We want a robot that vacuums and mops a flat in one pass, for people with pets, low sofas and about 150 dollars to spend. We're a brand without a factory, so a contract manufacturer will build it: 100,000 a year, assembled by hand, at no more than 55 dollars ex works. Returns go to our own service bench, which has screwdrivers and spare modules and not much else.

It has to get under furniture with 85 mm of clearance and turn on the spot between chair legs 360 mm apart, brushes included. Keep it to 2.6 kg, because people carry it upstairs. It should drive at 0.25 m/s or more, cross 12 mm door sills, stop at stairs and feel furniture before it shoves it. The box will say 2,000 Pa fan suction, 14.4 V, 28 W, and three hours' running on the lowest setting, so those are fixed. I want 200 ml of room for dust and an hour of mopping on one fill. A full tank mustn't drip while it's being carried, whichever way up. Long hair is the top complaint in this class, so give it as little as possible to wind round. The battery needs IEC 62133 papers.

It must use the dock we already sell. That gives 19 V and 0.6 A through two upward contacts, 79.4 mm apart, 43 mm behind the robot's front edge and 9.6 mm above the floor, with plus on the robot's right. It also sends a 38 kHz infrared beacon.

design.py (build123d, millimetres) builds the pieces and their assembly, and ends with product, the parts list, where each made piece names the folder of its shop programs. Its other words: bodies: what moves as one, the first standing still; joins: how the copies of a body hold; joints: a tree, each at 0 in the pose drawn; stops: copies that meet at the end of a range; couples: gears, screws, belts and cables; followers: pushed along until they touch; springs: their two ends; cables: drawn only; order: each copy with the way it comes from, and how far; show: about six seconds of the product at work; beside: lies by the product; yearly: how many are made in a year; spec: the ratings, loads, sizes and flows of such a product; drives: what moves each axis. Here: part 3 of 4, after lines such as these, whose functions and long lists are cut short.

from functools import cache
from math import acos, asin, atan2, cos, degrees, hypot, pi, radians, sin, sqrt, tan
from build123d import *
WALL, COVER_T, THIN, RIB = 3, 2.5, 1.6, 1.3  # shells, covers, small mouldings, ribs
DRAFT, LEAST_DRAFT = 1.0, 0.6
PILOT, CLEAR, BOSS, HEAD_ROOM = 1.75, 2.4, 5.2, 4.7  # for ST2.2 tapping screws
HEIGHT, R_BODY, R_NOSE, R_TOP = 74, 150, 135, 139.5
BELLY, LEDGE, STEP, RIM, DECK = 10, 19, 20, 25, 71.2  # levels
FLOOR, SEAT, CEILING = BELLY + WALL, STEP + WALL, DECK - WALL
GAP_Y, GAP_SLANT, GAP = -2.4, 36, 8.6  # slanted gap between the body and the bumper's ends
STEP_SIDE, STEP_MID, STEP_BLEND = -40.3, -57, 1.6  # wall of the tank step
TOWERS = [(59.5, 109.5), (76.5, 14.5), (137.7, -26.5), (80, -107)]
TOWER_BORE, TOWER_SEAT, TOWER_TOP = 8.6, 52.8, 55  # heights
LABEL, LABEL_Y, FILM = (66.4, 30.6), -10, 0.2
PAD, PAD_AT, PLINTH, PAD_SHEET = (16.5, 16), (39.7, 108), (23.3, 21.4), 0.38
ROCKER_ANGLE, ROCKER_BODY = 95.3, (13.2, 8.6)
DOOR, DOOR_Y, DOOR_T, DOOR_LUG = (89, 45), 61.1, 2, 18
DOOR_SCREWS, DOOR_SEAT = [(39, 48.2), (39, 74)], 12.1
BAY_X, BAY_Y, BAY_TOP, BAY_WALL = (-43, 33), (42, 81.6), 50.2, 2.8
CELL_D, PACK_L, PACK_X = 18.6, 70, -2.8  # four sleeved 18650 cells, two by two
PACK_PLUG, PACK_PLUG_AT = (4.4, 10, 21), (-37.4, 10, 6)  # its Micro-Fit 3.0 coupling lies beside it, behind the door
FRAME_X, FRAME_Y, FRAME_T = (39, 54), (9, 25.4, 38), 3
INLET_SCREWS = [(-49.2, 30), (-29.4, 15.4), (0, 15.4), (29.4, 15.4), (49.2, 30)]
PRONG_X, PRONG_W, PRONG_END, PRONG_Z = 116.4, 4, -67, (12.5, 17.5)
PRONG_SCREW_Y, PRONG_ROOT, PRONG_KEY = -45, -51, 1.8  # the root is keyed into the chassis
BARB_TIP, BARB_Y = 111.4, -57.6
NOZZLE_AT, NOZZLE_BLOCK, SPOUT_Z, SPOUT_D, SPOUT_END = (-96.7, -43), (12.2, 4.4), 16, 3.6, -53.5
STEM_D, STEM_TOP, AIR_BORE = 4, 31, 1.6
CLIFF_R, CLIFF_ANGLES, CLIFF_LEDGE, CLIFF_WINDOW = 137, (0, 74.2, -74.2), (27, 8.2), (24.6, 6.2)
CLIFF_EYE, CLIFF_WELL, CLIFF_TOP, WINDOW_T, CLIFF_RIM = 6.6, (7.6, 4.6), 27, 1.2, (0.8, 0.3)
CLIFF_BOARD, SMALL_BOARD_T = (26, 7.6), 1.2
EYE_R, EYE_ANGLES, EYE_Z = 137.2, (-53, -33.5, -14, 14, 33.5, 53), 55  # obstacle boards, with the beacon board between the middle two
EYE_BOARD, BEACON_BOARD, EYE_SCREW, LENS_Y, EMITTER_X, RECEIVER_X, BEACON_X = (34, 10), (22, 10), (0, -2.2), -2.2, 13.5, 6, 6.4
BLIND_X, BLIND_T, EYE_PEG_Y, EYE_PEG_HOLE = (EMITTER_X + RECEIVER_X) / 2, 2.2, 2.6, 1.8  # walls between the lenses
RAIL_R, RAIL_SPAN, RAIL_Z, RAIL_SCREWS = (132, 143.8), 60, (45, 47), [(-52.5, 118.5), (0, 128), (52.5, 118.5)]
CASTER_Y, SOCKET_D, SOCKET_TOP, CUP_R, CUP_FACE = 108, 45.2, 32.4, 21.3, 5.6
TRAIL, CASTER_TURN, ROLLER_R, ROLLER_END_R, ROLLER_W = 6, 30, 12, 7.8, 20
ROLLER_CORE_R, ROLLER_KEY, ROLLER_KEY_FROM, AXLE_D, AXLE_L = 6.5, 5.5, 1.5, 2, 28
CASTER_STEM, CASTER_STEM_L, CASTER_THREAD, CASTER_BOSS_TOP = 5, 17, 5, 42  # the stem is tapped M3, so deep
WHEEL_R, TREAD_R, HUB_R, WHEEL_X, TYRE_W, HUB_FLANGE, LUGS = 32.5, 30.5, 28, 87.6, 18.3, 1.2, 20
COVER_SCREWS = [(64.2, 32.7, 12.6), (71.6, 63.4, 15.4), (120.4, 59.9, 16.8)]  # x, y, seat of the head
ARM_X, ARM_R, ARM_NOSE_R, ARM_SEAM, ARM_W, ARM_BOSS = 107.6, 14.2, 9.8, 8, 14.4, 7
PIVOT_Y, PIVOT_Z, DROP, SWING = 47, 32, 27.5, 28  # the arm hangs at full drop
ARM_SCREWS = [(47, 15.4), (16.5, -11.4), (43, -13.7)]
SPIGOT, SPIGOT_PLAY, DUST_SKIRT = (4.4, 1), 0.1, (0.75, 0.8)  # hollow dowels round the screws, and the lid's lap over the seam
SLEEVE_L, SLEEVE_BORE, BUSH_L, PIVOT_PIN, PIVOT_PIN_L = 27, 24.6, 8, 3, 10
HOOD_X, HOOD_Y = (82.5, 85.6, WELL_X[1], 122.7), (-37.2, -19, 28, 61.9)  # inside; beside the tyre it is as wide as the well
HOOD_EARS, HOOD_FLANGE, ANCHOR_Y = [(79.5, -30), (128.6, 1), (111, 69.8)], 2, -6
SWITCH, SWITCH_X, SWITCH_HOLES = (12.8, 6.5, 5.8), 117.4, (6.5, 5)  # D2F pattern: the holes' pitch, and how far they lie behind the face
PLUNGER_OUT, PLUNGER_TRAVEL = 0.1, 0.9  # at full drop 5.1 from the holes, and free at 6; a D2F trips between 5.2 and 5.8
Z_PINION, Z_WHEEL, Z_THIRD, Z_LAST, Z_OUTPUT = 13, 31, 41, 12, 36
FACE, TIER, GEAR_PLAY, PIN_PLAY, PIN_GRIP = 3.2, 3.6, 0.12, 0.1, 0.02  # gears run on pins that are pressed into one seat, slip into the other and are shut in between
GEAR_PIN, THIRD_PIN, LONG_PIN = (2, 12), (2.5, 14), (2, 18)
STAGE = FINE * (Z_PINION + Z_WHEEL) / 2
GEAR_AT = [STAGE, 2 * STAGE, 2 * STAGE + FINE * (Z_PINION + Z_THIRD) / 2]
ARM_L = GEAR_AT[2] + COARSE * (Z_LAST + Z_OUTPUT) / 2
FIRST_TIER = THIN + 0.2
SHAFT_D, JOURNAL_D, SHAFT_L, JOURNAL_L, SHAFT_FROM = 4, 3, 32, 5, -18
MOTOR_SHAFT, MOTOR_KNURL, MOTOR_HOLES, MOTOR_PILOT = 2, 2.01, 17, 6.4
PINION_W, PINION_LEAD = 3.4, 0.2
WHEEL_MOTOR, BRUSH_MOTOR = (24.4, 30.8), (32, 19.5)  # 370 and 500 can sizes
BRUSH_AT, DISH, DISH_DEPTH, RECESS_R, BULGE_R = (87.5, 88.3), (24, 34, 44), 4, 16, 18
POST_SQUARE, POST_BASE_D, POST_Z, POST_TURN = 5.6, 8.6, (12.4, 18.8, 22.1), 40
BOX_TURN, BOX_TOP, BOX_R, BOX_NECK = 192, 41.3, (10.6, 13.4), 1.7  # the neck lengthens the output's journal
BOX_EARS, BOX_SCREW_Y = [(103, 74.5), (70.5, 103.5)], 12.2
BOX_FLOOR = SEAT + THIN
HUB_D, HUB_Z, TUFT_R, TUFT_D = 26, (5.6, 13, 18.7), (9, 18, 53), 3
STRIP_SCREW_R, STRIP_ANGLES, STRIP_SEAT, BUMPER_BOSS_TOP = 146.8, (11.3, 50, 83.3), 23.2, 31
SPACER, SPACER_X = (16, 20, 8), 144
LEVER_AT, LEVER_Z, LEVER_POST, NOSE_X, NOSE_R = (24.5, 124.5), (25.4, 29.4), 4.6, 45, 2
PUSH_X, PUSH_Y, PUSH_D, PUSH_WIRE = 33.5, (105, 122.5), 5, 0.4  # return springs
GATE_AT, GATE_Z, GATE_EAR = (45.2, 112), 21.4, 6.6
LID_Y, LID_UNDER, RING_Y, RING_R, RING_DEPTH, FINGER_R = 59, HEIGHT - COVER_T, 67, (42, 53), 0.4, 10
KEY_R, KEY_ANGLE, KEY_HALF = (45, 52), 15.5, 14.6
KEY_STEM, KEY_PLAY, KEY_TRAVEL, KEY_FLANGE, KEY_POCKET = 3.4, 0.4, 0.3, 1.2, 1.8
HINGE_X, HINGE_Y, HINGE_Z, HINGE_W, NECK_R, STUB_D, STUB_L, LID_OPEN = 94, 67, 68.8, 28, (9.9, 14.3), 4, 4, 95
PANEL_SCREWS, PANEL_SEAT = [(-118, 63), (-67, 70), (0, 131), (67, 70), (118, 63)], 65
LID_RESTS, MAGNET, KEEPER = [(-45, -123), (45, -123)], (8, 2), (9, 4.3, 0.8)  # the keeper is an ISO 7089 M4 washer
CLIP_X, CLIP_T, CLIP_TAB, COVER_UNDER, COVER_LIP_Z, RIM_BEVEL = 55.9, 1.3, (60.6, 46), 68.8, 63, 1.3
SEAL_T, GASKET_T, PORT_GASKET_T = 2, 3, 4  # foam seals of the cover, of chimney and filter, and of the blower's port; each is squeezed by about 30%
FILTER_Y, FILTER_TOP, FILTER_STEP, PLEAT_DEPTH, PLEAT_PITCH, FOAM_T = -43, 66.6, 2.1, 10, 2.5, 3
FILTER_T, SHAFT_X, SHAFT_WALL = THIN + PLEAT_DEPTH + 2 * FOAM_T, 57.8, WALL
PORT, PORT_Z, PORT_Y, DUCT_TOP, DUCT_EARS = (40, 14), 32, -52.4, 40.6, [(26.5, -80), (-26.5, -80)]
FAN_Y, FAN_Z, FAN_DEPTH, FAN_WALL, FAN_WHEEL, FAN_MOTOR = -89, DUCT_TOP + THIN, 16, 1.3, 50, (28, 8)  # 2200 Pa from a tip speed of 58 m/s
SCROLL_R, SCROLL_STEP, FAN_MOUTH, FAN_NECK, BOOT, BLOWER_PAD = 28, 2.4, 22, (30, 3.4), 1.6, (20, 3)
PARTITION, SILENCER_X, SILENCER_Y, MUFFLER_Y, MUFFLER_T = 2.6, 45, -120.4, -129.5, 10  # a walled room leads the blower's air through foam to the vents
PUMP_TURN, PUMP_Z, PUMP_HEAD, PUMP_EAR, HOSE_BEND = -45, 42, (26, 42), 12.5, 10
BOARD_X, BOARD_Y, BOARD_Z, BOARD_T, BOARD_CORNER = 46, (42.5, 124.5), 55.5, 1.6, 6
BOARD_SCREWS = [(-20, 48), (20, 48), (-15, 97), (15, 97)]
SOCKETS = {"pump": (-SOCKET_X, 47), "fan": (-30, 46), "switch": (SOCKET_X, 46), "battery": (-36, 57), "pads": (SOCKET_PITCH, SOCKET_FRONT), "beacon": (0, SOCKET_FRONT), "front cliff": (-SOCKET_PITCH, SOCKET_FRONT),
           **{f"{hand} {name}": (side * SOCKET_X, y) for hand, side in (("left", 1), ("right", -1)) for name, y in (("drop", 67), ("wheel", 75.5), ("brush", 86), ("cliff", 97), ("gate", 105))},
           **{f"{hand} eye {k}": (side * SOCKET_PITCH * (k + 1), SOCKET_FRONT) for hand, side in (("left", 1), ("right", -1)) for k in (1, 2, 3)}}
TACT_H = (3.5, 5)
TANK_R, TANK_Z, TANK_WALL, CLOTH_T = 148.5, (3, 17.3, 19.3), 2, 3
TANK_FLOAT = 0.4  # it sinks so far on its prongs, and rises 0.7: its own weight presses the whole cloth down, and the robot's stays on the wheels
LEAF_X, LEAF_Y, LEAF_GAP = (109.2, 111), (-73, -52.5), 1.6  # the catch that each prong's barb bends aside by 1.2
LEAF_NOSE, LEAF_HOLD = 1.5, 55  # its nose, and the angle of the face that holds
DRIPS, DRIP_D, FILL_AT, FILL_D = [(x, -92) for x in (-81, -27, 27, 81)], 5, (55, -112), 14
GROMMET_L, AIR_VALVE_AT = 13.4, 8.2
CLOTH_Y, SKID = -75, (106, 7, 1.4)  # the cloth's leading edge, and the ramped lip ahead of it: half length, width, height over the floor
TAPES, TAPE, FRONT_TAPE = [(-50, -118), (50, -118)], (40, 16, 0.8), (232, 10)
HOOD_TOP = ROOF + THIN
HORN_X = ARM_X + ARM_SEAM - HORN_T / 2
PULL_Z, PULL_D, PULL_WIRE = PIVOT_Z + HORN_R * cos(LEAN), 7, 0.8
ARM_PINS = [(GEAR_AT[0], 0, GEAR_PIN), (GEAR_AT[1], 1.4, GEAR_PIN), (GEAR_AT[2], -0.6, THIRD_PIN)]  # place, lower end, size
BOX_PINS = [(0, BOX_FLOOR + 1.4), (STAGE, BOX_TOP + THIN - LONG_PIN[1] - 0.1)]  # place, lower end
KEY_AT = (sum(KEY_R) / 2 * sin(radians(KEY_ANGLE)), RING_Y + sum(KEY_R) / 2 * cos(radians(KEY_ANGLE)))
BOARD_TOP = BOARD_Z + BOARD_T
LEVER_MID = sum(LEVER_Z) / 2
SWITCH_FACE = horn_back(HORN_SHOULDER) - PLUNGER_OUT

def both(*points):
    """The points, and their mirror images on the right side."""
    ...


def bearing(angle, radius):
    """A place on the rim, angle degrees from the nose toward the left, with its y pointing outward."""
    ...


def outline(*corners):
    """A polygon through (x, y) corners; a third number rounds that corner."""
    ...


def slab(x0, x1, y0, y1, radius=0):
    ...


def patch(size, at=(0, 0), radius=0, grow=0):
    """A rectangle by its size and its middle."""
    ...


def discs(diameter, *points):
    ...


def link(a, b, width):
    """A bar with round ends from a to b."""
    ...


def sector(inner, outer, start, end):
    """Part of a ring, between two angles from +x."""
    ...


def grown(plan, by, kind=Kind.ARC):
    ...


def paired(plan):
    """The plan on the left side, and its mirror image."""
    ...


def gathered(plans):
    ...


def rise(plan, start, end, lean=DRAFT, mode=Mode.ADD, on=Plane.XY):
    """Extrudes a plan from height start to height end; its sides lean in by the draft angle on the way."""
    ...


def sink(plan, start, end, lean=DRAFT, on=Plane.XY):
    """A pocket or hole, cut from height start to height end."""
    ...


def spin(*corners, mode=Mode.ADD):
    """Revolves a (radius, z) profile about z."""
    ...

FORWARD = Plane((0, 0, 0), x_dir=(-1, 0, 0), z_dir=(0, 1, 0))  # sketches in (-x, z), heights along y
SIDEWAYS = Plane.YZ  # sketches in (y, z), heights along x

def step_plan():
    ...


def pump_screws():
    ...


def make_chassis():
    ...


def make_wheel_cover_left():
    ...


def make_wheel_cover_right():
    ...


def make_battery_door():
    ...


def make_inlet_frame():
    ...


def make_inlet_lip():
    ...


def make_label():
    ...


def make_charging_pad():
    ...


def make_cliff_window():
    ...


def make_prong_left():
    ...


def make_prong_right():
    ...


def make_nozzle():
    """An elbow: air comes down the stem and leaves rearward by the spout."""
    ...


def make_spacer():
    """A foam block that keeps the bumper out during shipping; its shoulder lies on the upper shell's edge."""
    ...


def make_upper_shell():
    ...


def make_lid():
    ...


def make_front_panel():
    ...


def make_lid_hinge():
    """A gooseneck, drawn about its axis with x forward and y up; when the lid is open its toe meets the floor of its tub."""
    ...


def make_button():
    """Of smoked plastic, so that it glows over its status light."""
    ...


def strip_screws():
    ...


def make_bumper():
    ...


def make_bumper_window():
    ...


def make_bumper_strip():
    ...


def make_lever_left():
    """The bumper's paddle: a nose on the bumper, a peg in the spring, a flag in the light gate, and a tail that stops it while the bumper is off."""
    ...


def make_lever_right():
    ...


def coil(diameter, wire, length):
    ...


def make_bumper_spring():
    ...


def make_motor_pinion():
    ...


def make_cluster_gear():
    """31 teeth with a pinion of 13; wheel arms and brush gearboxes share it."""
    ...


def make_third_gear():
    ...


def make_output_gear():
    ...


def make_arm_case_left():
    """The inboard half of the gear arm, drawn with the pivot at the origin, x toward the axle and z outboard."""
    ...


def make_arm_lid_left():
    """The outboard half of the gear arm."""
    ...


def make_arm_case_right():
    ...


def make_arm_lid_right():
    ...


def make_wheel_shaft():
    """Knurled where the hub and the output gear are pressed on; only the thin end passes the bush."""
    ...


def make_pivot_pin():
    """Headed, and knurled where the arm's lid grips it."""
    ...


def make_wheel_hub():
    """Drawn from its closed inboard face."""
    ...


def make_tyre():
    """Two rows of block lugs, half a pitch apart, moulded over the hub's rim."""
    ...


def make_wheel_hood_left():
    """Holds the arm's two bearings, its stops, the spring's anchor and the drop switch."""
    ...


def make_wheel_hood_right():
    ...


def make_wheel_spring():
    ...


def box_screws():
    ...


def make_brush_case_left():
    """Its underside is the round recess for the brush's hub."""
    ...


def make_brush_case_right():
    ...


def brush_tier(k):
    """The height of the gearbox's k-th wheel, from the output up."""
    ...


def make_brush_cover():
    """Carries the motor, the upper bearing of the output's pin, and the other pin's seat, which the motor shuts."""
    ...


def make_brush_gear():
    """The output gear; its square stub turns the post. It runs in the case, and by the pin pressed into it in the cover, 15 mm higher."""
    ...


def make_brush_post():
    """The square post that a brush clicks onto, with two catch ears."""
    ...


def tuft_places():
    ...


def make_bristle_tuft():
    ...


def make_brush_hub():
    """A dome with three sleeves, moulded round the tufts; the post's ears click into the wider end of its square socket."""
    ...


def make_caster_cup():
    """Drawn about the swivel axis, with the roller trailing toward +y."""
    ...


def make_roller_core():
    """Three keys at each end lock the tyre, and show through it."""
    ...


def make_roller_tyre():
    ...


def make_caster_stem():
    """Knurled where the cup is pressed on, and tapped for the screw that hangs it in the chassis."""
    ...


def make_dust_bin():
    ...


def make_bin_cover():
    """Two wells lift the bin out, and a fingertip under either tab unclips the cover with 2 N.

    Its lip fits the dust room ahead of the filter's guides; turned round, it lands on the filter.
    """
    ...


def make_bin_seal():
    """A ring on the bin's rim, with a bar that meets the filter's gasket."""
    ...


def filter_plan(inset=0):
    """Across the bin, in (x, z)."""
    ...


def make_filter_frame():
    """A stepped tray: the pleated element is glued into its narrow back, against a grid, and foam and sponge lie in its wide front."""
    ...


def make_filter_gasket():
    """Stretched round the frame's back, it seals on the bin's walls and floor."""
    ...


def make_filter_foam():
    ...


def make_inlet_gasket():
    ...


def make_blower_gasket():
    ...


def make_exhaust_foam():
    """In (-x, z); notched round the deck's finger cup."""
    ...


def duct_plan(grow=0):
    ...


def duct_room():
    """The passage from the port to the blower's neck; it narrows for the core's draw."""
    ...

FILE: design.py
def make_blower_duct():
    """Stands on the tank step and carries the blower; its flange holds the gasket that seals on the bin."""
    with BuildPart() as part:
        for end in (SEAT, DUCT_TOP):
            rise(duct_plan(THIN), PORT_Z, end, LEAST_DRAFT)
            rise(patch((PORT[0] + 2 * PORT_GASKET_T, THIN), (0, PORT_Y - THIN / 2)), PORT_Z, PORT_Z + (PORT[1] / 2 + PORT_GASKET_T) * (1 if end > PORT_Z else -1), LEAST_DRAFT)
        rise(link(*DUCT_EARS, 6.6), PORT_Z, PORT_Z - 2, 0)
        add(duct_room(), mode=Mode.SUBTRACT)
        sink(discs(FAN_NECK[0] + 2 * BOOT - 0.4, (0, FAN_Y)), DUCT_TOP, PORT_Z + 4, 0)
        sink(discs(CLEAR, *DUCT_EARS), PORT_Z, PORT_Z - 2, 0)
    return part.part


def make_blower_boot():
    """A top hat between the blower's neck and the duct, which it seals and damps."""
    neck, depth = FAN_NECK[0] / 2, FAN_NECK[1]
    with BuildPart() as part:
        spin((neck - 0.2, 0), (PORT[0] / 2 + 1, 0), (PORT[0] / 2 + 1, -THIN), (neck + BOOT, -THIN), (neck + BOOT, -depth), (neck + BOOT - 0.6, -depth - 0.8), (neck - 0.2, -depth - 0.8))
    return part.part


def make_blower_pad():
    """The deck presses it onto the blower's motor."""
    with BuildPart() as part:
        with BuildSketch():
            Circle(BLOWER_PAD[0] / 2)
        extrude(amount=BLOWER_PAD[1])
    return part.part


# ================================================================ sensor rail
def at_eyes(plan):
    return gathered(bearing(angle, EYE_R) * plan for angle in EYE_ANGLES)


def make_sensor_rail():
    """Carries the obstacle and beacon boards, parts downward, over cells that open toward the bumper's window.

    A blind stands between each emitter and its receiver, and one between the two beacon receivers.
    """
    (floor, cells), span, nose = RAIL_Z, (90 - RAIL_SPAN, 90 + RAIL_SPAN), bearing(0, EYE_R)
    plan = sector(*RAIL_R, *span)
    blinds = at_eyes(paired(patch((BLIND_T, 20), (BLIND_X, 0)))) + nose * patch((BLIND_T, 20))
    ears = gathered(link((x, y), (x * 1.05, y * 1.05), 6.6) for x, y in RAIL_SCREWS)
    bosses = [tuple((bearing(angle, EYE_R) * Pos(*EYE_SCREW)).position)[:2] for angle in (0, *EYE_ANGLES)]
    with BuildPart() as part:
        rise(plan + ears, floor, cells, 0)
        rise((blinds & sector(RAIL_R[0] + 1, RAIL_R[1] - 0.2, *span)) + sector(RAIL_R[0] + 0.2, RAIL_R[0] + 0.2 + THIN, *span) + discs(BOSS - 0.3, *bosses), cells, EYE_Z)
        rise(at_eyes(discs(EYE_PEG_HOLE - 0.2, (BLIND_X, EYE_PEG_Y))) + nose * discs(EYE_PEG_HOLE - 0.2, (0, EYE_PEG_Y)), EYE_Z, EYE_Z + 2, 0)
        sink(discs(PILOT + 0.05, *bosses), EYE_Z, EYE_Z - 6.2, LEAST_DRAFT)
        sink(discs(CLEAR, *RAIL_SCREWS), floor, cells, 0)
    return part.part

# ================================================================ water tank
def prong_pockets(grow=0):
    return paired(slab(LEAF_X[0] - LEAF_GAP - grow, PRONG_X + PRONG_W / 2 + 0.5 + grow, -30, LEAF_Y[0] - grow))


def tank_plan():
    """Follows the step, with pockets for the nozzle and the prongs; in each of these a leaf's nose springs in ahead of the barb."""
    (back, face), (root, tip), nose = LEAF_X, LEAF_Y, BARB_Y - 0.1
    crest = nose + LEAF_NOSE / tan(radians(LEAF_HOLD))
    leaf = outline((back, root - 1), (face, root - 1), (face, nose), (face + LEAF_NOSE, crest), (face + LEAF_NOSE, crest + 0.6), (face, tip), (back, tip))
    return tank_top_plan() - prong_pockets() + paired(leaf)


def filler_plan(grow=0):
    """The plug's head with its tab; a fingernail gets under the tab where the recess runs on."""
    return discs(FILL_D + 5.4 + 2 * grow) + link((0, 0), (FILL_D / 2 + (12 if grow else 6), 0), 6 + 2 * grow)


def tank_top_plan():
    return (grown(step_plan(), -0.8) & discs(2 * TANK_R)) - slab(NOZZLE_AT[0] - 7, NOZZLE_AT[0] + 7, -30, NOZZLE_AT[1] - 4)


def tank_room():
    return ((grown(step_plan(), -0.8 - TANK_WALL) & discs(2 * (TANK_R - TANK_WALL))) - slab(NOZZLE_AT[0] - 7 - TANK_WALL, NOZZLE_AT[0] + 7 + TANK_WALL, -30, NOZZLE_AT[1] - 4 - TANK_WALL)
            - prong_pockets(TANK_WALL + 0.3))


def grommet_plan(grow=0):
    """In (-x, z): a U that is open toward the tank's top."""
    x, top = -NOZZLE_AT[0], TANK_Z[2]
    return outline((x - 3.9 - grow, top), (x - 3.7 - grow, SPOUT_Z - 3.6 - grow, 3), (x + 3.7 + grow, SPOUT_Z - 3.6 - grow, 3), (x + 3.9 + grow, top))


def tank_ramps(grow=0):
    """What 45 degree ramps take off the tub's front walls, below the robot's belly."""
    with BuildPart() as part:
        for front, half in ((STEP_MID - 0.8, 72 + grow), (STEP_SIDE - 0.8, R_BODY)):
            y = front - 0.42 * grow
            rise(outline((0, BELLY + grow), (y, BELLY + grow), (y - BELLY - grow, 0), (0, 0)), -half, half, 0, on=SIDEWAYS)
    return part.part


def front_tape_at():
    return 0, CLOTH_Y - 0.5 - FRONT_TAPE[1] / 2


def tape_beds(grow):
    return patch(FRONT_TAPE, front_tape_at(), grow=grow) + gathered(patch(TAPE[:2], place, grow=grow) for place in TAPES)


@cache
def make_tank_tub():
    (low, seam), (half, width, foot) = TANK_Z[:2], SKID
    with BuildPart() as part:
        rise(tank_plan(), seam, low, LEAST_DRAFT)
        add(tank_ramps(), mode=Mode.SUBTRACT)
        with BuildPart(mode=Mode.SUBTRACT):
            rise(tank_room(), seam, low + TANK_WALL, LEAST_DRAFT)
            add(tank_ramps(TANK_WALL), mode=Mode.SUBTRACT)
            sink(tape_beds(1.6), low + 1, low + TANK_WALL + TAPE[2], 0)
        rise(gathered(patch((RIB, 30), place) for place in ((-56, -103), (0, -103), (30, -115))), seam, low + 1, -LEAST_DRAFT)  # baffles
        rise(outline((CLOTH_Y + 0.3, low), (CLOTH_Y + 0.4, foot), (CLOTH_Y + 2, foot), (CLOTH_Y + width, low)), -half, half, 0, on=SIDEWAYS)
        sink(tape_beds(0.2), low, low + TAPE[2], 0)  # the hook tapes lie flush
        sink(discs(DRIP_D, *DRIPS), low - 1, low + 3, 0)
        sink(grommet_plan(), NOZZLE_AT[1] - 3, NOZZLE_AT[1] - 7, 0, FORWARD)
    return part.part


def make_tank_top():
    seam, top = TANK_Z[1:]
    roots = paired(slab(PRONG_X - PRONG_W / 2 - 0.5, PRONG_X + PRONG_W / 2 + 0.5, -30, PRONG_ROOT - 0.9))
    with BuildPart() as part:
        rise(tank_top_plan() - roots, seam, top, 0)
        rise((discs(2 * (TANK_R - TANK_WALL - 0.15)) - discs(2 * (TANK_R - TANK_WALL - 1.35))) & slab(-110, 110, -160, -90), seam, seam - 1.2, 0)  # locates it for welding
        rise(Pos(*FILL_AT) * filler_plan(2.3), seam, seam - 1.8, 3)
        sink(Pos(*FILL_AT) * filler_plan(0.6), top + 1, seam - 0.2, 3)
        sink(prong_pockets(), seam - 1, PRONG_Z[1] + TANK_FLOAT, 0)  # keeps the leaves out of the weld, and lets the tank float
        sink(discs(FILL_D, FILL_AT), top, seam - 3, 0)
        sink(slab(NOZZLE_AT[0] - 3.9, NOZZLE_AT[0] + 3.9, -30, NOZZLE_AT[1] - 3.7 - GROMMET_L), seam - 1, top + 1, 0)
    return part.part


def make_tank_plug():
    r = FILL_D / 2
    with BuildPart() as part:
        rise(filler_plan(), 0, 1.6, 3)
        spin((r + 0.3, 0), (r + 0.3, -1.7), (r + 0.8, -2.3), (r - 0.5, -4.2), (r - 1.6, -4.2), (r - 1.7, 0))
    return part.part


def make_tank_grommet():
    """The socket that the nozzle's spout enters; its flanges straddle the tub's wall, and the tank's top shuts it in.

    The air valve is pushed in against its shoulder.
    """
    flange, spout = grommet_plan(1.4) & slab(0, 200, 0, TANK_Z[1]), (-NOZZLE_AT[0], SPOUT_Z)
    with BuildPart() as part:
        rise(grommet_plan(0.3), 1, -GROMMET_L, 0)
        rise(flange, 1, 0.1, 0)
        rise(flange, -TANK_WALL - 0.1, -TANK_WALL - 1.3, 0)
        sink(discs(SPOUT_D - 0.4, spout), 1, -AIR_VALVE_AT, 0)
        sink(discs(SPOUT_D - 0.9, spout), -AIR_VALVE_AT, 1.2 - GROMMET_L, 0)
        sink(discs(2, spout), 1.2 - GROMMET_L, -GROMMET_L, 3)
    return part.part


def make_mop_cloth():
    with BuildPart() as part:
        extrude(grown(grown(discs(2 * (TANK_R - 1)) & slab(-160, 160, -160, CLOTH_Y), -8), 8), CLOTH_T)
    return part.part


# ================================================================ boards
def main_board_plan():
    (y0, y1), x, c = BOARD_Y, BOARD_X, BOARD_CORNER
    return [(-x, y0), (x, y0), (x, y1 - c), (x - c, y1), (c - x, y1), (-x, y1 - c)]


def make_main_board():
    with BuildPart() as part:
        extrude(outline(*main_board_plan()), BOARD_T)
        sink(discs(CLEAR, *BOARD_SCREWS) + discs(3, (SOCKETS["battery"][0] - 4.32, SOCKETS["battery"][1])), -1, BOARD_T + 1, 0)  # and the Micro-Fit socket's peg
    return part.part


def make_cliff_board():
    """Its parts stand on top, where z points at the floor."""
    with BuildPart() as part:
        extrude(patch(CLIFF_BOARD), SMALL_BOARD_T)
        sink(discs(CLEAR), -1, SMALL_BOARD_T + 1, 0)
    return part.part


def make_obstacle_board():
    """Its lenses stand on top, where z points at the floor; so do the beacon board's."""
    with BuildPart() as part:
        extrude(patch(EYE_BOARD), SMALL_BOARD_T)
        sink(discs(CLEAR, EYE_SCREW) + discs(EYE_PEG_HOLE, (-BLIND_X, EYE_PEG_Y)), -1, SMALL_BOARD_T + 1, 0)
    return part.part


def make_beacon_board():
    with BuildPart() as part:
        extrude(patch(BEACON_BOARD), SMALL_BOARD_T)
        sink(discs(CLEAR, EYE_SCREW) + discs(EYE_PEG_HOLE, (0, EYE_PEG_Y)), -1, SMALL_BOARD_T + 1, 0)
    return part.part


# ================================================================ bought parts
@cache
def pan_screw(d, length, tapping=True):
    """A cross-recessed pan head screw: ISO 7049 tapping, or ISO 7045 metric."""
    head, high = (1.9 * d, 0.83 * d) if tapping else (5.6, 2.4)
    point = (0.1 * d, 0.8 * d) if tapping else (0.38 * d, 0.36)
    with BuildPart() as part:
        spin((0, -length), (point[0], -length), (d / 2, point[1] - length), (d / 2, 0), (head / 2, 0), (head / 2, 0.55 * high), (0.32 * head, high), (0, high))
        sink(patch((0.55 * head, 0.24 * d)) + patch((0.24 * d, 0.55 * head)), high + 1, 0.46 * high, 0)
    return part.part


@cache
def dowel(d, length, edge=None):
    """ISO 2338."""
    with BuildPart() as part:
        Cylinder(d / 2, length, align=(Align.CENTER, Align.CENTER, Align.MIN))
        chamfer(part.edges().filter_by(GeomType.CIRCLE), edge or d / 10)
    return part.part


def make_magnet():
    return dowel(*MAGNET, edge=0.2)


def bush(bore, outside, length):
    with BuildPart() as part:
        add(coil(outside, (outside - bore - 0.04) / 2, length))
        chamfer(part.edges().filter_by(GeomType.CIRCLE), 0.2)
    return part.part


def motor_can(size, encoder):
    """A brushed can motor, its face on z = 0 and its tail toward -z."""
    r, length = size[0] / 2, size[1]
    with BuildPart() as part:
        spin((0, 1.5), (MOTOR_PILOT / 2, 1.5), (MOTOR_PILOT / 2, 0), (r, 0, 0.8), (r, -length, 0.5), (3.2, -length), (3.2, -length - 1.4), (0, -length - 1.4))
        sink(discs(2 * r - 6.6), -4, 3 - length, 0)
        sink(discs(3, (0, MOTOR_HOLES / 2), (0, -MOTOR_HOLES / 2)), 0.1, -3.2, 0)
        rise(paired(patch((0.6, 2), (r - 4, 0))), -length, -length - 2.5, 0)
        if encoder:
            rise(discs(2 * r - 2), -length - 1.4, -length - 2.6, 0)
            rise(patch((3, 9), (r - 4.2, 0)), -length - 2.6, -length - 6.5, 0)
        sink(discs(MOTOR_SHAFT + 0.06), 2, -length - 3, 0)
    return part.part


def motor_rotor(size, encoder):
    r, length = size[0] / 2, size[1]
    with BuildPart() as part:
        rise(discs(MOTOR_SHAFT), FIRST_TIER + PINION_W + 0.2, -length - (6 if encoder else 1), 0)
        rise(discs(MOTOR_KNURL), FIRST_TIER, FIRST_TIER + PINION_W, 0)
        rise(discs(2 * r - 7.2), -4.2, 3.2 - length, 0)
        if encoder:
            rise(discs(12), -length - 3.2, -length - 6, 0)
    return part.part


def scroll_plan(inset=0):
    """Four quarter circles, each wider than the last, and a mouth that points rearward."""
    step, outer = SCROLL_STEP, SCROLL_R + 3.5 * SCROLL_STEP
    quarters = [Rot(0, 0, -90 * k) * Pos(-step / 2, -step / 2) * (discs(2 * (SCROLL_R + k * step - inset)) & slab(0, 60, -60, 0)) for k in range(4)]
    return gathered(quarters) + slab(outer - FAN_MOUTH + inset, outer - inset, SILENCER_Y - FAN_Y - 2 - inset, -step / 2)


def make_blower():
    """A flat scroll blower; its guarded neck points down from z = 0, and its motor stands on top."""
    (neck, depth), (motor, high) = FAN_NECK, FAN_MOTOR
    with BuildPart() as part:
        rise(scroll_plan(), 0, FAN_DEPTH, 0)
        rise(discs(neck), 0, -depth, 0)
        spin((0, FAN_DEPTH), (motor / 2, FAN_DEPTH), (motor / 2, FAN_DEPTH + high, 1.5), (0, FAN_DEPTH + high))
        sink(scroll_plan(FAN_WALL), FAN_WALL, FAN_DEPTH - FAN_WALL, 0)
        sink(discs(neck - 2 * FAN_WALL) - patch((neck, 1.2)) - patch((1.2, neck)), -depth, FAN_WALL, 0)
        sink(discs(3.06), FAN_DEPTH - 2, FAN_DEPTH + high - 0.8, 0)
        sink(discs(22), FAN_DEPTH + 0.8, FAN_DEPTH + high - 1.8, 0)
    return part.part


def make_impeller():
    vanes = gathered(Rot(0, 0, 40 * k) * link((12, -4), (FAN_WHEEL / 2 - 2, 8), 1) for k in range(9))
    disc, top = FAN_DEPTH - FAN_WALL - 0.7, FAN_DEPTH + FAN_MOTOR[1]
    with BuildPart() as part:
        rise(discs(FAN_WHEEL), disc, disc - 1.4, 0)
        rise(vanes, FAN_WALL + 0.7, disc - 1, 0)
        rise(discs(3), disc - 4, top - 1, 0)
        rise(discs(21.4), FAN_DEPTH + 1, top - 2, 0)
    return part.part


def make_filter_element():
    """Pleated HEPA paper in a band of card: 37 pleats give 330 cm2."""
    plan, depth = filter_plan(FILTER_STEP + RIB + 0.12), PLEAT_DEPTH
    folds = [(k * PLEAT_PITCH / 2, (depth - 1.6) * (k % 2)) for k in range(-40, 41)]
    with BuildPart() as part:
        rise(outline(*folds, *[(x, z + 1.6) for x, z in reversed(folds)]), 0, -HEIGHT, 0, on=Plane.XZ)
        rise(plan, 0, depth, 0, Mode.INTERSECT)
        rise(plan - grown(plan, -0.6), 0, depth, 0)
    return part.part


def make_air_pump():
    """Drawn from the nozzle's axis, along x."""
    front, back = PUMP_HEAD
    ears = [((front + back) / 2, side * PUMP_EAR) for side in (1, -1)]
    with BuildPart() as part:
        rise(patch((16, 16), (0, PUMP_Z), 2.5), front, back, 0, on=SIDEWAYS)
        rise(discs(15.4, (0, PUMP_Z)) & slab(-9, 9, PUMP_Z - 6, PUMP_Z + 6), back, back + 19, 0, on=SIDEWAYS)
        rise(discs(STEM_D, (0, PUMP_Z)), front, front - 7, 0, on=SIDEWAYS)
        sink(discs(AIR_BORE, (0, PUMP_Z)), front - 8, front + 4, 0, SIDEWAYS)
        rise(link(*ears, 6.5), PUMP_Z - 8, PUMP_Z - 6, 0)
        sink(discs(CLEAR, *ears), PUMP_Z - 9, PUMP_Z, 0)
    return part.part


def make_hose():
    with BuildPart() as part:
        with BuildLine(Plane.XZ):
            FilletPolyline((0, SEAT + 2), (0, PUMP_Z), (PUMP_HEAD[0] - 0.5, PUMP_Z), radius=HOSE_BEND)
        with BuildSketch(Plane.XY.offset(SEAT + 2)):
            Circle(3)
            Circle(1.75, mode=Mode.SUBTRACT)
        sweep()
    return part.part


def make_battery():
    cells = gathered(discs(CELL_D + 0.1, (i * CELL_D / 2, j * CELL_D / 2)) for i in (1, -1) for j in (1, -1))
    with BuildPart() as part:
        extrude(SIDEWAYS * (cells + patch((2 * CELL_D - 3, 2 * CELL_D - 3), radius=7)), PACK_L / 2, both=True)
        x, y, top = PACK_PLUG_AT
        rise(patch(PACK_PLUG[:2], (x, y)), top, top - PACK_PLUG[2], 0)
        rise(patch((6, 1.6), (y, top - PACK_PLUG[2] + 0.8)), x, 1 - PACK_L / 2, 0, on=SIDEWAYS)
    return part.part


def make_battery_pad():
    with BuildPart() as part:
        with BuildSketch():
            Rectangle(50, 26)
        extrude(amount=1.5)
    return part.part


def make_drop_switch():
    """A microswitch lying on its side; its face is at y = 0."""
    with BuildPart() as part:
        rise(slab(-SWITCH[0] / 2, SWITCH[0] / 2, -SWITCH[1], 0), 0, SWITCH[2], 0)
        rise(gathered(patch((0.9, 3.4), (5 * k, -SWITCH[1] - 1.6)) for k in (-1, 0, 1)), 2.7, 3.1, 0)
        sink(discs(2, *both((SWITCH_HOLES[0] / 2, -SWITCH_HOLES[1]))), -1, SWITCH[2] + 1, 0)
        sink(paired(slab(SWITCH_X - HORN_X - 0.65, SWITCH_X - HORN_X + 0.65, -2.8, 0)), SWITCH[2] / 2 - 1.45, SWITCH[2] / 2 + 1.45, 0)
    return part.part


def make_drop_plunger():
    with BuildPart() as part:
        rise(slab(-0.6, 0.6, -2.5, PLUNGER_OUT), SWITCH[2] / 2 - 1.4, SWITCH[2] / 2 + 1.4, 0)
    return part.part


def make_light_gate():
    with BuildPart() as part:
        rise(patch((13, 6.4)), 0, 10.4, 0)
        sink(patch((5, 8)), 3.2, 11, 0)
        rise(link((0, 0), (0, -GATE_EAR), 6), 0, 2, 0)
        sink(discs(CLEAR, (0, -GATE_EAR)), -1, 3, 0)
    return part.part


def make_tact_switch():
    with BuildPart() as part:
        rise(patch((6, 6)), 0, TACT_H[0], 0)
        sink(discs(3.56), TACT_H[0], 1.5 - KEY_TRAVEL, 0)
    return part.part


def make_tact_plunger():
    with BuildPart() as part:
        rise(discs(3.5), 1.5, TACT_H[1], 0)
    return part.part


def make_rocker_switch():
    """A 15 x 10.5 snap-in rocker; the panel's face is at y = 0, and y points outward."""
    with BuildPart() as part:
        rise(patch(ROCKER_BODY), -10.5, 0, 0, on=FORWARD)
        rise(patch((15, 10.5), radius=1), 0, 1.5, 0, on=FORWARD)
        rise(outline((-5.8, 1.5), (-5.8, 2.6), (0, 3), (5.8, 5), (5.8, 1.5)), -3.7, 3.7, 0)
        rise(paired(outline((ROCKER_BODY[0] / 2, -WALL - 0.3), (ROCKER_BODY[0] / 2 + 0.7, -WALL - 0.3), (ROCKER_BODY[0] / 2, -6.6))), -2, 2, 0)
        rise(paired(slab(2.2, 2.8, -14, -10.5)), -1.8, 1.8, 0)
    return part.part


def hook_tape(size):
    with BuildPart() as part:
        extrude(patch(size), TAPE[2])
    return part.part


def make_drip_insert():
    """A cross-slit valve: the slits in its membrane stay shut up to 30 mbar, and a full tank on edge gives 22."""
    r = DRIP_D / 2
    with BuildPart() as part:
        spin((0, 0), (r + 0.25, 0), (r + 0.3, TANK_WALL), (r + 1.5, TANK_WALL), (r + 1.4, TANK_WALL + 1.2), (r - 0.9, TANK_WALL + 1.2), (r - 0.9, 0.5), (0, 0.5))
        sink(patch((2.6, 0.1)) + patch((0.1, 2.6)), 0, 0.2, 0)
    return part.part


def make_air_valve():
    """A duckbill that lets air into the tank, and no water out; its flange stands on z = 0."""
    with BuildPart() as part:
        rise(discs(SPOUT_D), 0, 1.2, 0)
        rise(discs(SPOUT_D - 1.1), 0, -3.4, 0)
        rise(outline((-2, 2), (2, 2), (2, -0.5), (0.3, -3.4), (-0.3, -3.4), (-2, -0.5)), -2, 2, 0, Mode.INTERSECT, SIDEWAYS)
        sink(discs(1.5), 1.2, -2.4, 8)
    return part.part


# ================================================================ places
SIDES = (1, -1)  # left, right
ON_ITS_LID = Pos(0, 0, HEIGHT) * Rot(0, 180, 0)
TANK_PLACE = Pos(0, 200 + TANK_R, TANK_Z[2]) * Rot(0, 180, 0)
CLOTH_Z = TANK_Z[0] - CLOTH_T
OVER = Rot(180, 0, 0)


def at(x=0, y=0, z=0):
    return ON_ITS_LID * Pos(x, y, z)


def arm(side, x=0, y=0, z=0):
    """A place on a gear arm: x toward the axle, y toward its lower edge, z outboard."""
    frame = Plane((side * ARM_X, PIVOT_Y, PIVOT_Z), (0, -cos(radians(DROP)), -sin(radians(DROP))), (side, 0, 0))
    return ON_ITS_LID * frame.location * Pos(x, side * y, z)


def box(side, x=0, y=0, z=0):
    """A place on a brush gearbox."""
    return at(side * BRUSH_AT[0], BRUSH_AT[1]) * Rot(0, 0, BOX_TURN if side > 0 else 180 - BOX_TURN) * Pos(x, y, z)


def brush_motor(side):
    return box(side, 2 * STAGE, 0, BOX_TOP + THIN) * OVER


def cliff(angle, z):
    return ON_ITS_LID * bearing(angle, CLIFF_R) * Pos(0, 0, z)


def eye(angle):
    """The back of a board on the sensor rail."""
    return ON_ITS_LID * bearing(angle, EYE_R) * Pos(0, 0, EYE_Z + SMALL_BOARD_T)


def gap(side):
    """The middle of a bumper gap: x along it, outward."""
    slant, x = radians(GAP_SLANT), SPACER_X
    middle = (side * x, GAP_Y + GAP / 2 + (R_BODY - x) * tan(slant), RIM + 2)
    return ON_ITS_LID * Plane(middle, (side * cos(slant), -sin(slant), 0), (sin(slant), side * cos(slant), 0)).location


def spare_brush(side):
    return TANK_PLACE * Pos(side * 62, -100, CLOTH_Z - HUB_Z[2]) * Rot(0, 0, 90 - side * 90)


CASTER = at(0, CASTER_Y) * Rot(0, 0, CASTER_TURN)
ROLLER = CASTER * Pos(0, TRAIL, ROLLER_R) * Rot(0, 90, -10)
BLOWER = at(0, FAN_Y, FAN_Z)
GROMMET = TANK_PLACE * FORWARD.offset(NOZZLE_AT[1] - 4).location
PUMP = at(*NOZZLE_AT) * Rot(0, 0, PUMP_TURN)
ROCKER = ON_ITS_LID * bearing(ROCKER_ANGLE, R_BODY) * Pos(0, 0, RIM + 0.1 + ROCKER_BODY[1] / 2)
FILTER = at(0, FILTER_Y) * FORWARD.location
PACK_Z = BELLY + DOOR_T + CELL_D + 0.05
HUB_AT = WHEEL_X - ARM_X
MOTOR_SCREWS = (MOTOR_HOLES / 2, -MOTOR_HOLES / 2)

if __name__ == "__main__":
    short_screw, long_screw, big_screw, motor_screw = pan_screw(2.2, 6.5), pan_screw(2.2, 9.5), pan_screw(2.9, 9.5), pan_screw(3, 4, False)
    pinion, cluster_gear, third_gear, output_gear, brush_gear = make_motor_pinion(), make_cluster_gear(), make_third_gear(), make_output_gear(), make_brush_gear()
    shaft, hub, tyre, wheel_spring, bumper_spring = make_wheel_shaft(), make_wheel_hub(), make_tyre(), make_wheel_spring(), make_bumper_spring()
    wheel_motor, wheel_rotor = motor_can(WHEEL_MOTOR, True), motor_rotor(WHEEL_MOTOR, True)
    side_motor, side_rotor = motor_can(BRUSH_MOTOR, False), motor_rotor(BRUSH_MOTOR, False)
    inner_bush, outer_bush, pivot_pin = bush(SHAFT_D, 6, BUSH_L), bush(JOURNAL_D, 5, 4), make_pivot_pin()
    brush_cover, brush_post, brush_hub, tuft = make_brush_cover(), make_brush_post(), make_brush_hub(), make_bristle_tuft()
    pad, cliff_window, cliff_board, obstacle_board = make_charging_pad(), make_cliff_window(), make_cliff_board(), make_obstacle_board()
    hinge, button, spacer, drip_insert, rear_tape, filter_foam = make_lid_hinge(), make_button(), make_spacer(), make_drip_insert(), hook_tape(TAPE[:2]), make_filter_foam()
    drop_switch, drop_plunger, light_gate, tact_switch, tact_plunger = make_drop_switch(), make_drop_plunger(), make_light_gate(), make_tact_switch(), make_tact_plunger()
    assembly = Compound(children=[
        at() * make_chassis(),  # Chassis-1
        at() * make_upper_shell(),  # Upper shell-1
        *[at(x, y, TOWER_SEAT) * OVER * big_screw for x, y in both(*TOWERS)],  # Shell screw
        at() * make_front_panel(),  # Front panel-1
        *[at(x, y, PANEL_SEAT) * OVER * short_screw for x, y in PANEL_SCREWS],  # Panel screw
        at() * make_lid(),  # Lid-1
        *[at(x, y, LID_UNDER - MAGNET[1] - 0.15) * make_magnet() for x, y in LID_RESTS],  # Lid magnet
        *[at(x, y, LID_UNDER + 0.1) * coil(KEEPER[0], (KEEPER[0] - KEEPER[1]) / 2, KEEPER[2]) for x, y in LID_RESTS],  # Lid keeper
        *[at(side * HINGE_X, HINGE_Y, HINGE_Z) * SIDEWAYS.location * hinge for side in SIDES],  # Lid hinge
        *[at(0, RING_Y) * Rot(0, 0, -side * KEY_ANGLE) * button for side in SIDES],  # Button
        ROCKER * make_rocker_switch(),  # Power switch-1
        at() * make_battery_door(),  # Battery door-1
        *[at(x, y, DOOR_SEAT) * OVER * short_screw for x, y in DOOR_SCREWS],  # Door screw
        at(PACK_X, sum(BAY_Y) / 2, PACK_Z) * make_battery(),  # Battery pack-1
        at(PACK_X, sum(BAY_Y) / 2, BAY_TOP) * OVER * make_battery_pad(),  # Battery pad-1
        at() * make_inlet_frame(),  # Inlet frame-1
        at() * make_inlet_lip(),  # Inlet lip-1
        *[at(x, y, BELLY - FRAME_T + 1) * OVER * long_screw for x, y in INLET_SCREWS],  # Inlet screw
        at(0, LABEL_Y, BELLY) * make_label(),  # Label-1
        *[at(x, y, BELLY - PAD_SHEET) * pad for x, y in both(PAD_AT)],  # Charging pad
        *[cliff(angle, LEDGE) * cliff_window for angle in CLIFF_ANGLES],  # Cliff window
        *[cliff(angle, CLIFF_TOP + SMALL_BOARD_T) * Rot(0, 180, 180 if angle < 0 else 0) * cliff_board for angle in CLIFF_ANGLES],  # Cliff board
        *[cliff(angle, CLIFF_TOP + SMALL_BOARD_T) * short_screw for angle in CLIFF_ANGLES],  # Cliff screw
        at() * make_sensor_rail(),  # Sensor rail-1
        *[at(x, y, RAIL_Z[1]) * short_screw for x, y in RAIL_SCREWS],  # Rail screw
        *[eye(angle) * Rot(0, 180, 0) * obstacle_board for angle in EYE_ANGLES],  # Obstacle board
        eye(0) * Rot(0, 180, 0) * make_beacon_board(),  # Beacon board-1
        *[eye(angle) * Pos(*EYE_SCREW) * short_screw for angle in (*EYE_ANGLES, 0)],  # Obstacle screw
        at(0, 0, BOARD_Z) * make_main_board(),  # Main board-1
        *[at(x, y, BOARD_TOP) * short_screw for x, y in BOARD_SCREWS],  # Board screw
        *[at(x, y, BOARD_TOP) * tact_switch for x, y in both(KEY_AT)],  # Tact switch
        *[at(x, y, BOARD_TOP) * tact_plunger for x, y in both(KEY_AT)],  # Tact plunger
        at() * make_prong_left(),  # Left prong-1
        at() * make_prong_right(),  # Right prong-1
        *[at(x, y, SEAT) * short_screw for x, y in both((PRONG_X, PRONG_SCREW_Y))],  # Prong screw
        at(*NOZZLE_AT) * make_nozzle(),  # Nozzle-1
        PUMP * make_hose(),  # Air hose-1
        PUMP * make_air_pump(),  # Air pump-1
        *[at(x, y, PUMP_Z - 6) * short_screw for x, y in pump_screws()],  # Pump screw
        BLOWER * make_blower(),  # Blower-1
        BLOWER * make_impeller(),  # Blower impeller-1
        BLOWER * make_blower_boot(),  # Blower boot-1
        BLOWER * Pos(0, 0, FAN_DEPTH + FAN_MOTOR[1]) * make_blower_pad(),  # Blower pad-1
        at() * make_blower_duct(),  # Blower duct-1
        *[at(x, y, PORT_Z) * short_screw for x, y in DUCT_EARS],  # Duct screw
        at(0, PORT_Y) * FORWARD.location * make_blower_gasket(),  # Blower gasket-1
        at(0, MUFFLER_Y - MUFFLER_T) * FORWARD.location * make_exhaust_foam(),  # Exhaust foam-1
        at(0, 0, SEAT) * make_inlet_gasket(),  # Inlet gasket-1
        at() * make_dust_bin(),  # Dust bin-1
        at() * make_bin_cover(),  # Bin cover-1
        at(0, 0, COVER_UNDER - SEAL_T) * make_bin_seal(),  # Bin seal-1
        FILTER * make_filter_frame(),  # Filter frame-1
        FILTER * Pos(0, 0, THIN) * make_filter_element(),  # Filter element-1
        FILTER * Pos(0, 0, PLEAT_DEPTH - GASKET_T) * make_filter_gasket(),  # Filter gasket-1
        FILTER * Pos(0, 0, FILTER_T - 2 * FOAM_T) * filter_foam,  # Filter foam-1
        FILTER * Pos(0, 0, FILTER_T - FOAM_T) * filter_foam,  # Filter sponge-1
        at() * make_bumper(),  # Bumper-1
        at() * make_bumper_window(),  # Bumper window-1
        at() * make_bumper_strip(),  # Bumper strip-1
        *[at(x, y, STRIP_SEAT) * OVER * short_screw for x, y in strip_screws()],  # Strip screw
        at() * make_lever_left(),  # Left bumper lever-1
        at() * make_lever_right(),  # Right bumper lever-1
        *[at(x, y, LEVER_Z[1] + 2.3) * coil(6, 1.65, 0.5) for x, y in both(LEVER_AT)],  # Lever washer
        *[at(x, y, LEVER_Z[1] + 2.8) * short_screw for x, y in both(LEVER_AT)],  # Lever screw
        *[at(side * PUSH_X, PUSH_Y[0], LEVER_MID) * FORWARD.location * bumper_spring for side in SIDES],  # Bumper spring
        *[at(x, y, GATE_Z) * light_gate for x, y in both(GATE_AT)],  # Light gate
        *[at(x, y - GATE_EAR, GATE_Z + 2) * short_screw for x, y in both(GATE_AT)],  # Gate screw
        *[gap(side) * Pos(0, 0, -SPACER[2] / 2) * spacer for side in SIDES],  # Shipping spacer
        CASTER * make_caster_cup(),  # Caster cup-1

        CASTER * Pos(0, 0, CASTER_BOSS_TOP + 0.3) * make_caster_stem(),  # Caster stem-1
        CASTER * Pos(0, 0, CASTER_BOSS_TOP + 0.3) * coil(7, 1.9, 0.5),  # Caster washer-1
        CASTER * Pos(0, 0, CASTER_BOSS_TOP + 0.8) * motor_screw,  # Caster screw, nylon patch-1
        ROLLER * Pos(0, 0, -AXLE_L / 2) * dowel(AXLE_D, AXLE_L),  # Caster axle-1
        ROLLER * make_roller_core(),  # Roller core-1
        ROLLER * make_roller_tyre(),  # Roller tyre-1
        at() * make_wheel_cover_left(),  # Left wheel cover-1
        at() * make_wheel_cover_right(),  # Right wheel cover-1
        *[at(*screw) * OVER * short_screw for screw in both(*COVER_SCREWS)],  # Cover screw
        at() * make_wheel_hood_left(),  # Left wheel hood-1
        at() * make_wheel_hood_right(),  # Right wheel hood-1
        *[at(x, y, SEAT + HOOD_FLANGE) * short_screw for x, y in both(*HOOD_EARS)],  # Hood screw
        *[at(side * HORN_X, ANCHOR_Y, PULL_Z) * FORWARD.location * wheel_spring for side in SIDES],  # Wheel spring
        *[at(side * SWITCH_X, SWITCH_FACE, HOOD_TOP) * drop_switch for side in SIDES],  # Drop switch
        *[at(side * HORN_X, SWITCH_FACE, HOOD_TOP) * drop_plunger for side in SIDES],  # Drop plunger
        arm(1) * make_arm_case_left(),  # Left arm case-1
        arm(-1) * make_arm_case_right(),  # Right arm case-1
        arm(1) * make_arm_lid_left(),  # Left arm lid-1
        arm(-1) * make_arm_lid_right(),  # Right arm lid-1
        *[arm(side, x, y, ARM_SEAM + SPIGOT[1] + THIN) * short_screw for side in SIDES for x, y in ARM_SCREWS],  # Arm screw
        *[arm(side, 0, 0, HOOD_X[3] + THIN + 0.3 - ARM_X) * pivot_pin for side in SIDES],  # Pivot pin
        *[arm(side) * wheel_motor for side in SIDES],  # Wheel motor
        *[arm(side) * wheel_rotor for side in SIDES],  # Wheel motor rotor
        *[arm(side, 0, y, THIN) * motor_screw for side in SIDES for y in MOTOR_SCREWS],  # Motor screw, nylon patch
        *[arm(side, 0, 0, FIRST_TIER) * pinion for side in SIDES],  # Motor pinion
        *[arm(side, x, 0, foot) * dowel(*size) for side in SIDES for x, foot, size in ARM_PINS[:2]],  # Gear pin
        *[arm(side, x, 0, foot) * dowel(*size) for side in SIDES for x, foot, size in ARM_PINS[2:]],  # Third gear pin
        *[arm(side, GEAR_AT[k], 0, FIRST_TIER + k * TIER) * cluster_gear for side in SIDES for k in (0, 1)],  # Cluster gear
        *[arm(side, GEAR_AT[2], 0, FIRST_TIER + 2 * TIER + FACE) * OVER * third_gear for side in SIDES],  # Third gear
        *[arm(side, ARM_L, 0, FIRST_TIER) * Rot(0, 0, 180 / Z_OUTPUT) * output_gear for side in SIDES],  # Output gear
        *[arm(side, ARM_L, 0, SHAFT_FROM) * shaft for side in SIDES],  # Wheel shaft
        *[arm(side, ARM_L, 0, THIN - BUSH_L) * inner_bush for side in SIDES],  # Inner bush
        *[arm(side, ARM_L, 0, SHAFT_FROM + SHAFT_L - JOURNAL_L + 0.2) * outer_bush for side in SIDES],  # Outer bush
        *[arm(side, ARM_L, 0, HUB_AT) * hub for side in SIDES],  # Wheel hub
        *[arm(side, ARM_L, 0, HUB_AT + HUB_FLANGE) * tyre for side in SIDES],  # Tyre
        box(1) * make_brush_case_left(),  # Left brush case-1
        box(-1) * make_brush_case_right(),  # Right brush case-1
        *[at(x, y, BOX_FLOOR) * short_screw for x, y in both(*BOX_EARS)],  # Case screw
        *[box(side) * brush_cover for side in SIDES],  # Brush case cover
        *[box(side, x, y, BOX_TOP + THIN) * short_screw for side in SIDES for x, y in box_screws()],  # Gearbox screw
        *[brush_motor(side) * side_motor for side in SIDES],  # Brush motor
        *[brush_motor(side) * side_rotor for side in SIDES],  # Brush motor rotor
        *[brush_motor(side) * Pos(0, y, THIN) * motor_screw for side in SIDES for y in MOTOR_SCREWS],  # Motor screw, nylon patch
        *[brush_motor(side) * Pos(0, 0, FIRST_TIER) * pinion for side in SIDES],  # Motor pinion
        *[box(side, x, 0, foot) * dowel(*LONG_PIN) for side in SIDES for x, foot in BOX_PINS],  # Long gear pin
        *[box(side, STAGE * (k % 2), 0, brush_tier(k) + FACE) * OVER * cluster_gear for side in SIDES for k in (3, 2, 1)],  # Cluster gear
        *[box(side) * brush_gear for side in SIDES],  # Brush gear
        *[box(side) * Rot(0, 0, POST_TURN) * brush_post for side in SIDES],  # Brush post
        *[box(side, 0, 0, POST_Z[0]) * OVER * pan_screw(2.2, 13) for side in SIDES],  # Post screw
        TANK_PLACE * make_tank_tub(),  # Tank tub-1
        TANK_PLACE * make_tank_top(),  # Tank top-1
        TANK_PLACE * Pos(*FILL_AT, TANK_Z[1] - 0.2) * make_tank_plug(),  # Tank plug-1
        GROMMET * make_tank_grommet(),  # Tank grommet-1
        GROMMET * Pos(-NOZZLE_AT[0], SPOUT_Z, -AIR_VALVE_AT) * make_air_valve(),  # Air valve-1
        *[TANK_PLACE * Pos(x, y, TANK_Z[0]) * drip_insert for x, y in DRIPS],  # Drip insert
        *[TANK_PLACE * Pos(x, y, TANK_Z[0]) * rear_tape for x, y in TAPES],  # Hook tape
        TANK_PLACE * Pos(*front_tape_at(), TANK_Z[0]) * hook_tape(FRONT_TAPE),  # Front hook tape-1
        TANK_PLACE * Pos(0, 0, CLOTH_Z) * make_mop_cloth(),  # Mop cloth-1
        *[spare_brush(side) * brush_hub for side in SIDES],  # Side brush hub
        *[spare_brush(side) * place * tuft for side in SIDES for place in tuft_places()],  # Bristle tuft
    ])


# ================================================================ product
def spot(place):
    return [round(v, 3) for v in place.position]


def way(place, x=0, y=0, z=0):
    """A direction in a place's own axes."""
    return [round(v, 5) for v in (place * Pos(x, y, z)).position - place.position]


def copies(name, count, first=1, step=1):
    return [f"{name}-{first + step * k}" for k in range(count)]


def made(name, material, finish, folder=None, **more):
    return {name: {"folder": folder or name.lower().replace(" ", "_"), "material": material, "finish": finish, **more}}


def put(names, source=None, travel=20, **more):
    step = {"put": [names] if isinstance(names, str) else names, **more}
    return {**step, "from": source, "travel": travel} if source else step


def group(name, *steps):
    return {"group": name, "steps": list(steps)}


def hinge_at(name, on, place, axis, **more):
    return {"name": name, "type": "hinge", "on": on, "moves": name, "at": spot(place), "axis": axis, **more}


def slide_at(name, place, axis, travel, **more):
    return {"name": name, "type": "slide", "on": "frame", "moves": name, "at": spot(place), "axis": axis, "range": [0, travel], **more}


ABOVE, BELOW, AHEAD, BEHIND, ROLL = (way(at(), *v) for v in ((0, 0, 1), (0, 0, -1), (0, 1, 0), (0, -1, 0), (-1, 0, 0)))
TANK_UP, TANK_DOWN = way(TANK_PLACE, z=1), way(TANK_PLACE, z=-1)
BLACK, GLOSS, GREY, WHITE, TREAD = "#232425 plastic", "#101012 plastic", "#55575a plastic", "#ecebe4 plastic", "#2a2b2c rubber"
POM, HANDS = "acetal (POM)", [(1, 1, "left", "Left"), (2, -1, "right", "Right")]
MOTOR_THREADS = [{"male": False, "d": 3, "pitch": 0.5, "from": [0, y, 0], "to": [0, y, -3.2]} for y in MOTOR_SCREWS]
WHEEL_MOTOR_NAME = "brushed DC motor RK-370, 12 V 3 W, 4500 rpm, knurled shaft, with suppression capacitor and Hall encoder"
BRUSH_MOTOR_NAME = "brushed DC motor RF-500, 12 V 1.5 W, 5500 rpm, knurled shaft, with suppression capacitor"
BLOWER_NAME = "brushless DC motor with centrifugal scroll blower, 50 mm wheel, 14.4 V 15 W, 2000 Pa, 22000 rpm, ball bearings, inlet guard, PWM input and Hall tachometer"
SCREWS = {"TAPPING 2.2x6.5": ["Panel", "Door", "Cliff", "Obstacle", "Board", "Prong", "Pump", "Strip", "Gate", "Cover", "Hood", "Arm", "Case", "Gearbox", "Lever", "Rail", "Duct"],
          "TAPPING 2.2x9.5": ["Inlet"], "TAPPING 2.2x13": ["Post"], "TAPPING 2.9x9.5": ["Shell"]}
MOTOR_SCREW, CASTER_SCREW = "Motor screw, nylon patch", "Caster screw, nylon patch"

pieces = {
    **made("Chassis", "ABS", BLACK), **made("Upper shell", "ABS", BLACK), **made("Front panel", "PC", GREY), **made("Lid", "PC", GREY),
    **made("Lid hinge", "PC", BLACK), **made("Button", "PC", "#101012 translucent plastic"), **made("Battery door", "ABS", BLACK), **made("Battery pad", "foam", "black foam"),
    **made("Inlet frame", "ABS", BLACK), **made("Inlet lip", "TPE", TREAD), **made("Label", "PET", "#333233 plastic"),
    **made("Charging pad", "brass C260", "nickel", set=True), **made("Cliff window", "PC", "clear"),
    **made("Cliff board", "FR4", "black"), **made("Obstacle board", "FR4", "green"), **made("Beacon board", "FR4", "green"), **made("Main board", "FR4", "black"),
    **made("Nozzle", "ABS", BLACK), **made("Blower boot", "rubber EPDM", "grey rubber"), **made("Exhaust foam", "foam", "black foam"), **made("Inlet gasket", "foam", "black foam"),
    **made("Sensor rail", "ABS", BLACK), **made("Blower duct", "ABS", BLACK), **made("Blower pad", "foam", "black foam"), **made("Filter gasket", "foam", "black foam"),
    **made("Blower gasket", "foam", "black foam"), **made("Pivot pin", "cold-heading steel C10C", "zinc steel"),
    **made("Dust bin", "PC", "clear"), **made("Bin cover", "PC", "clear"), **made("Bin seal", "foam", "black foam"), **made("Filter frame", "ABS", WHITE),
    **made("Filter foam", "foam", "white foam"), **made("Filter sponge", "foam", "black foam", "filter_foam"),
    **made("Bumper", "ABS", BLACK), **made("Bumper window", "PC", "#14141c plastic"), **made("Bumper strip", "ABS", BLACK),
    **made("Bumper spring", "spring steel", "blackened steel"), **made("Wheel spring", "spring steel", "blackened steel"), **made("Shipping spacer", "foam", "#f2f2f0 plastic"),
    **made("Caster cup", "ABS", BLACK), **made("Caster stem", "cold-heading steel C10C", "zinc steel", threads=[{"male": False, "d": 3, "pitch": 0.5, "from": [0, 0, 0], "to": [0, 0, -CASTER_THREAD]}]), **made("Roller core", "ABS", WHITE), **made("Roller tyre", "TPE", TREAD),
    **made("Motor pinion", "brass C360", "brass"), **made("Cluster gear", POM, WHITE), **made("Third gear", POM, WHITE), **made("Output gear", POM, WHITE),
    **made("Wheel shaft", "stainless steel 304", "stainless steel"), **made("Wheel hub", "ABS", GLOSS), **made("Tyre", "TPE", TREAD),
    **made("Brush case cover", "PC-ABS", GLOSS), **made("Brush gear", POM, WHITE), **made("Brush post", POM, WHITE), **made("Side brush hub", "TPU", "#8d8f88 plastic"),
    **made("Tank tub", "ABS", GREY), **made("Tank top", "ABS", GREY), **made("Tank plug", "silicone", "grey rubber"), **made("Tank grommet", "silicone", "grey rubber"),
    **made("Mop cloth", "fabric", "#9fb4c4 fabric"),
    **{f"{role} screw": {"bought": size, "finish": "zinc steel"} for size, roles in SCREWS.items() for role in roles},
    MOTOR_SCREW: {"bought": "ISO7045 M3x4", "finish": "zinc steel"},  # as long as the motors' end plates allow
    CASTER_SCREW: {"bought": "ISO7045 M3x4", "finish": "zinc steel"},
    "Caster washer": {"bought": "ISO7089 M3", "finish": "zinc steel"},
    "Lever washer": {"bought": "ISO7089 M2.5", "finish": "zinc steel"},
    "Lid keeper": {"bought": "ISO7089 M4", "finish": "zinc steel"}, "Lid magnet": {"bought": "MAGNET {}x{}".format(*MAGNET)},
    **{name: {"bought": "ISO2338 {}x{}".format(*size)} for name, size in (("Gear pin", GEAR_PIN), ("Third gear pin", THIRD_PIN), ("Long gear pin", LONG_PIN), ("Caster axle", (AXLE_D, AXLE_L)))},
    "Inner bush": {"bought": "sintered bronze plain bush 4 x 6 x 8", "material": "sintered bronze", "finish": "bronze", "grams": 0.9},
    "Outer bush": {"bought": "sintered bronze plain bush 3 x 5 x 4", "material": "sintered bronze", "finish": "bronze", "grams": 0.4},
    "Wheel motor": {"bought": WHEEL_MOTOR_NAME, "material": "steel", "finish": "zinc steel", "grams": 38, "threads": MOTOR_THREADS},
    "Wheel motor rotor": {"bought": WHEEL_MOTOR_NAME, "material": "steel", "finish": "steel", "grams": 19},
    "Brush motor": {"bought": BRUSH_MOTOR_NAME, "material": "steel", "finish": "zinc steel", "grams": 31, "threads": MOTOR_THREADS},
    "Brush motor rotor": {"bought": BRUSH_MOTOR_NAME, "material": "steel", "finish": "steel", "grams": 15},
    "Blower": {"bought": BLOWER_NAME, "material": "PBT-GF30", "finish": "light grey plastic", "grams": 70},
    "Blower impeller": {"bought": BLOWER_NAME, "material": "PBT-GF30", "finish": "black plastic", "grams": 25},
    "Air pump": {"bought": "diaphragm air pump 12 V 1 W, 0.5 l/min, with suppression capacitor", "material": "ABS", "finish": "white plastic", "grams": 18},
    "Air hose": {"bought": "silicone hose 3.5 x 6, 40 long", "material": "silicone", "finish": "white rubber", "grams": 1},
    "Battery pack": {"bought": "lithium-ion battery pack, 4 x 18650, 14.4 V 2.6 Ah, with protection board, thermistor and Micro-Fit 3.0 coupling", "material": "PVC", "finish": "#1f55c8 plastic", "grams": 200},
    "Power switch": {"bought": "snap-in rocker switch KCD11, 15 x 10.5, 3 A", "material": "PA6", "finish": "black plastic", "grams": 2},
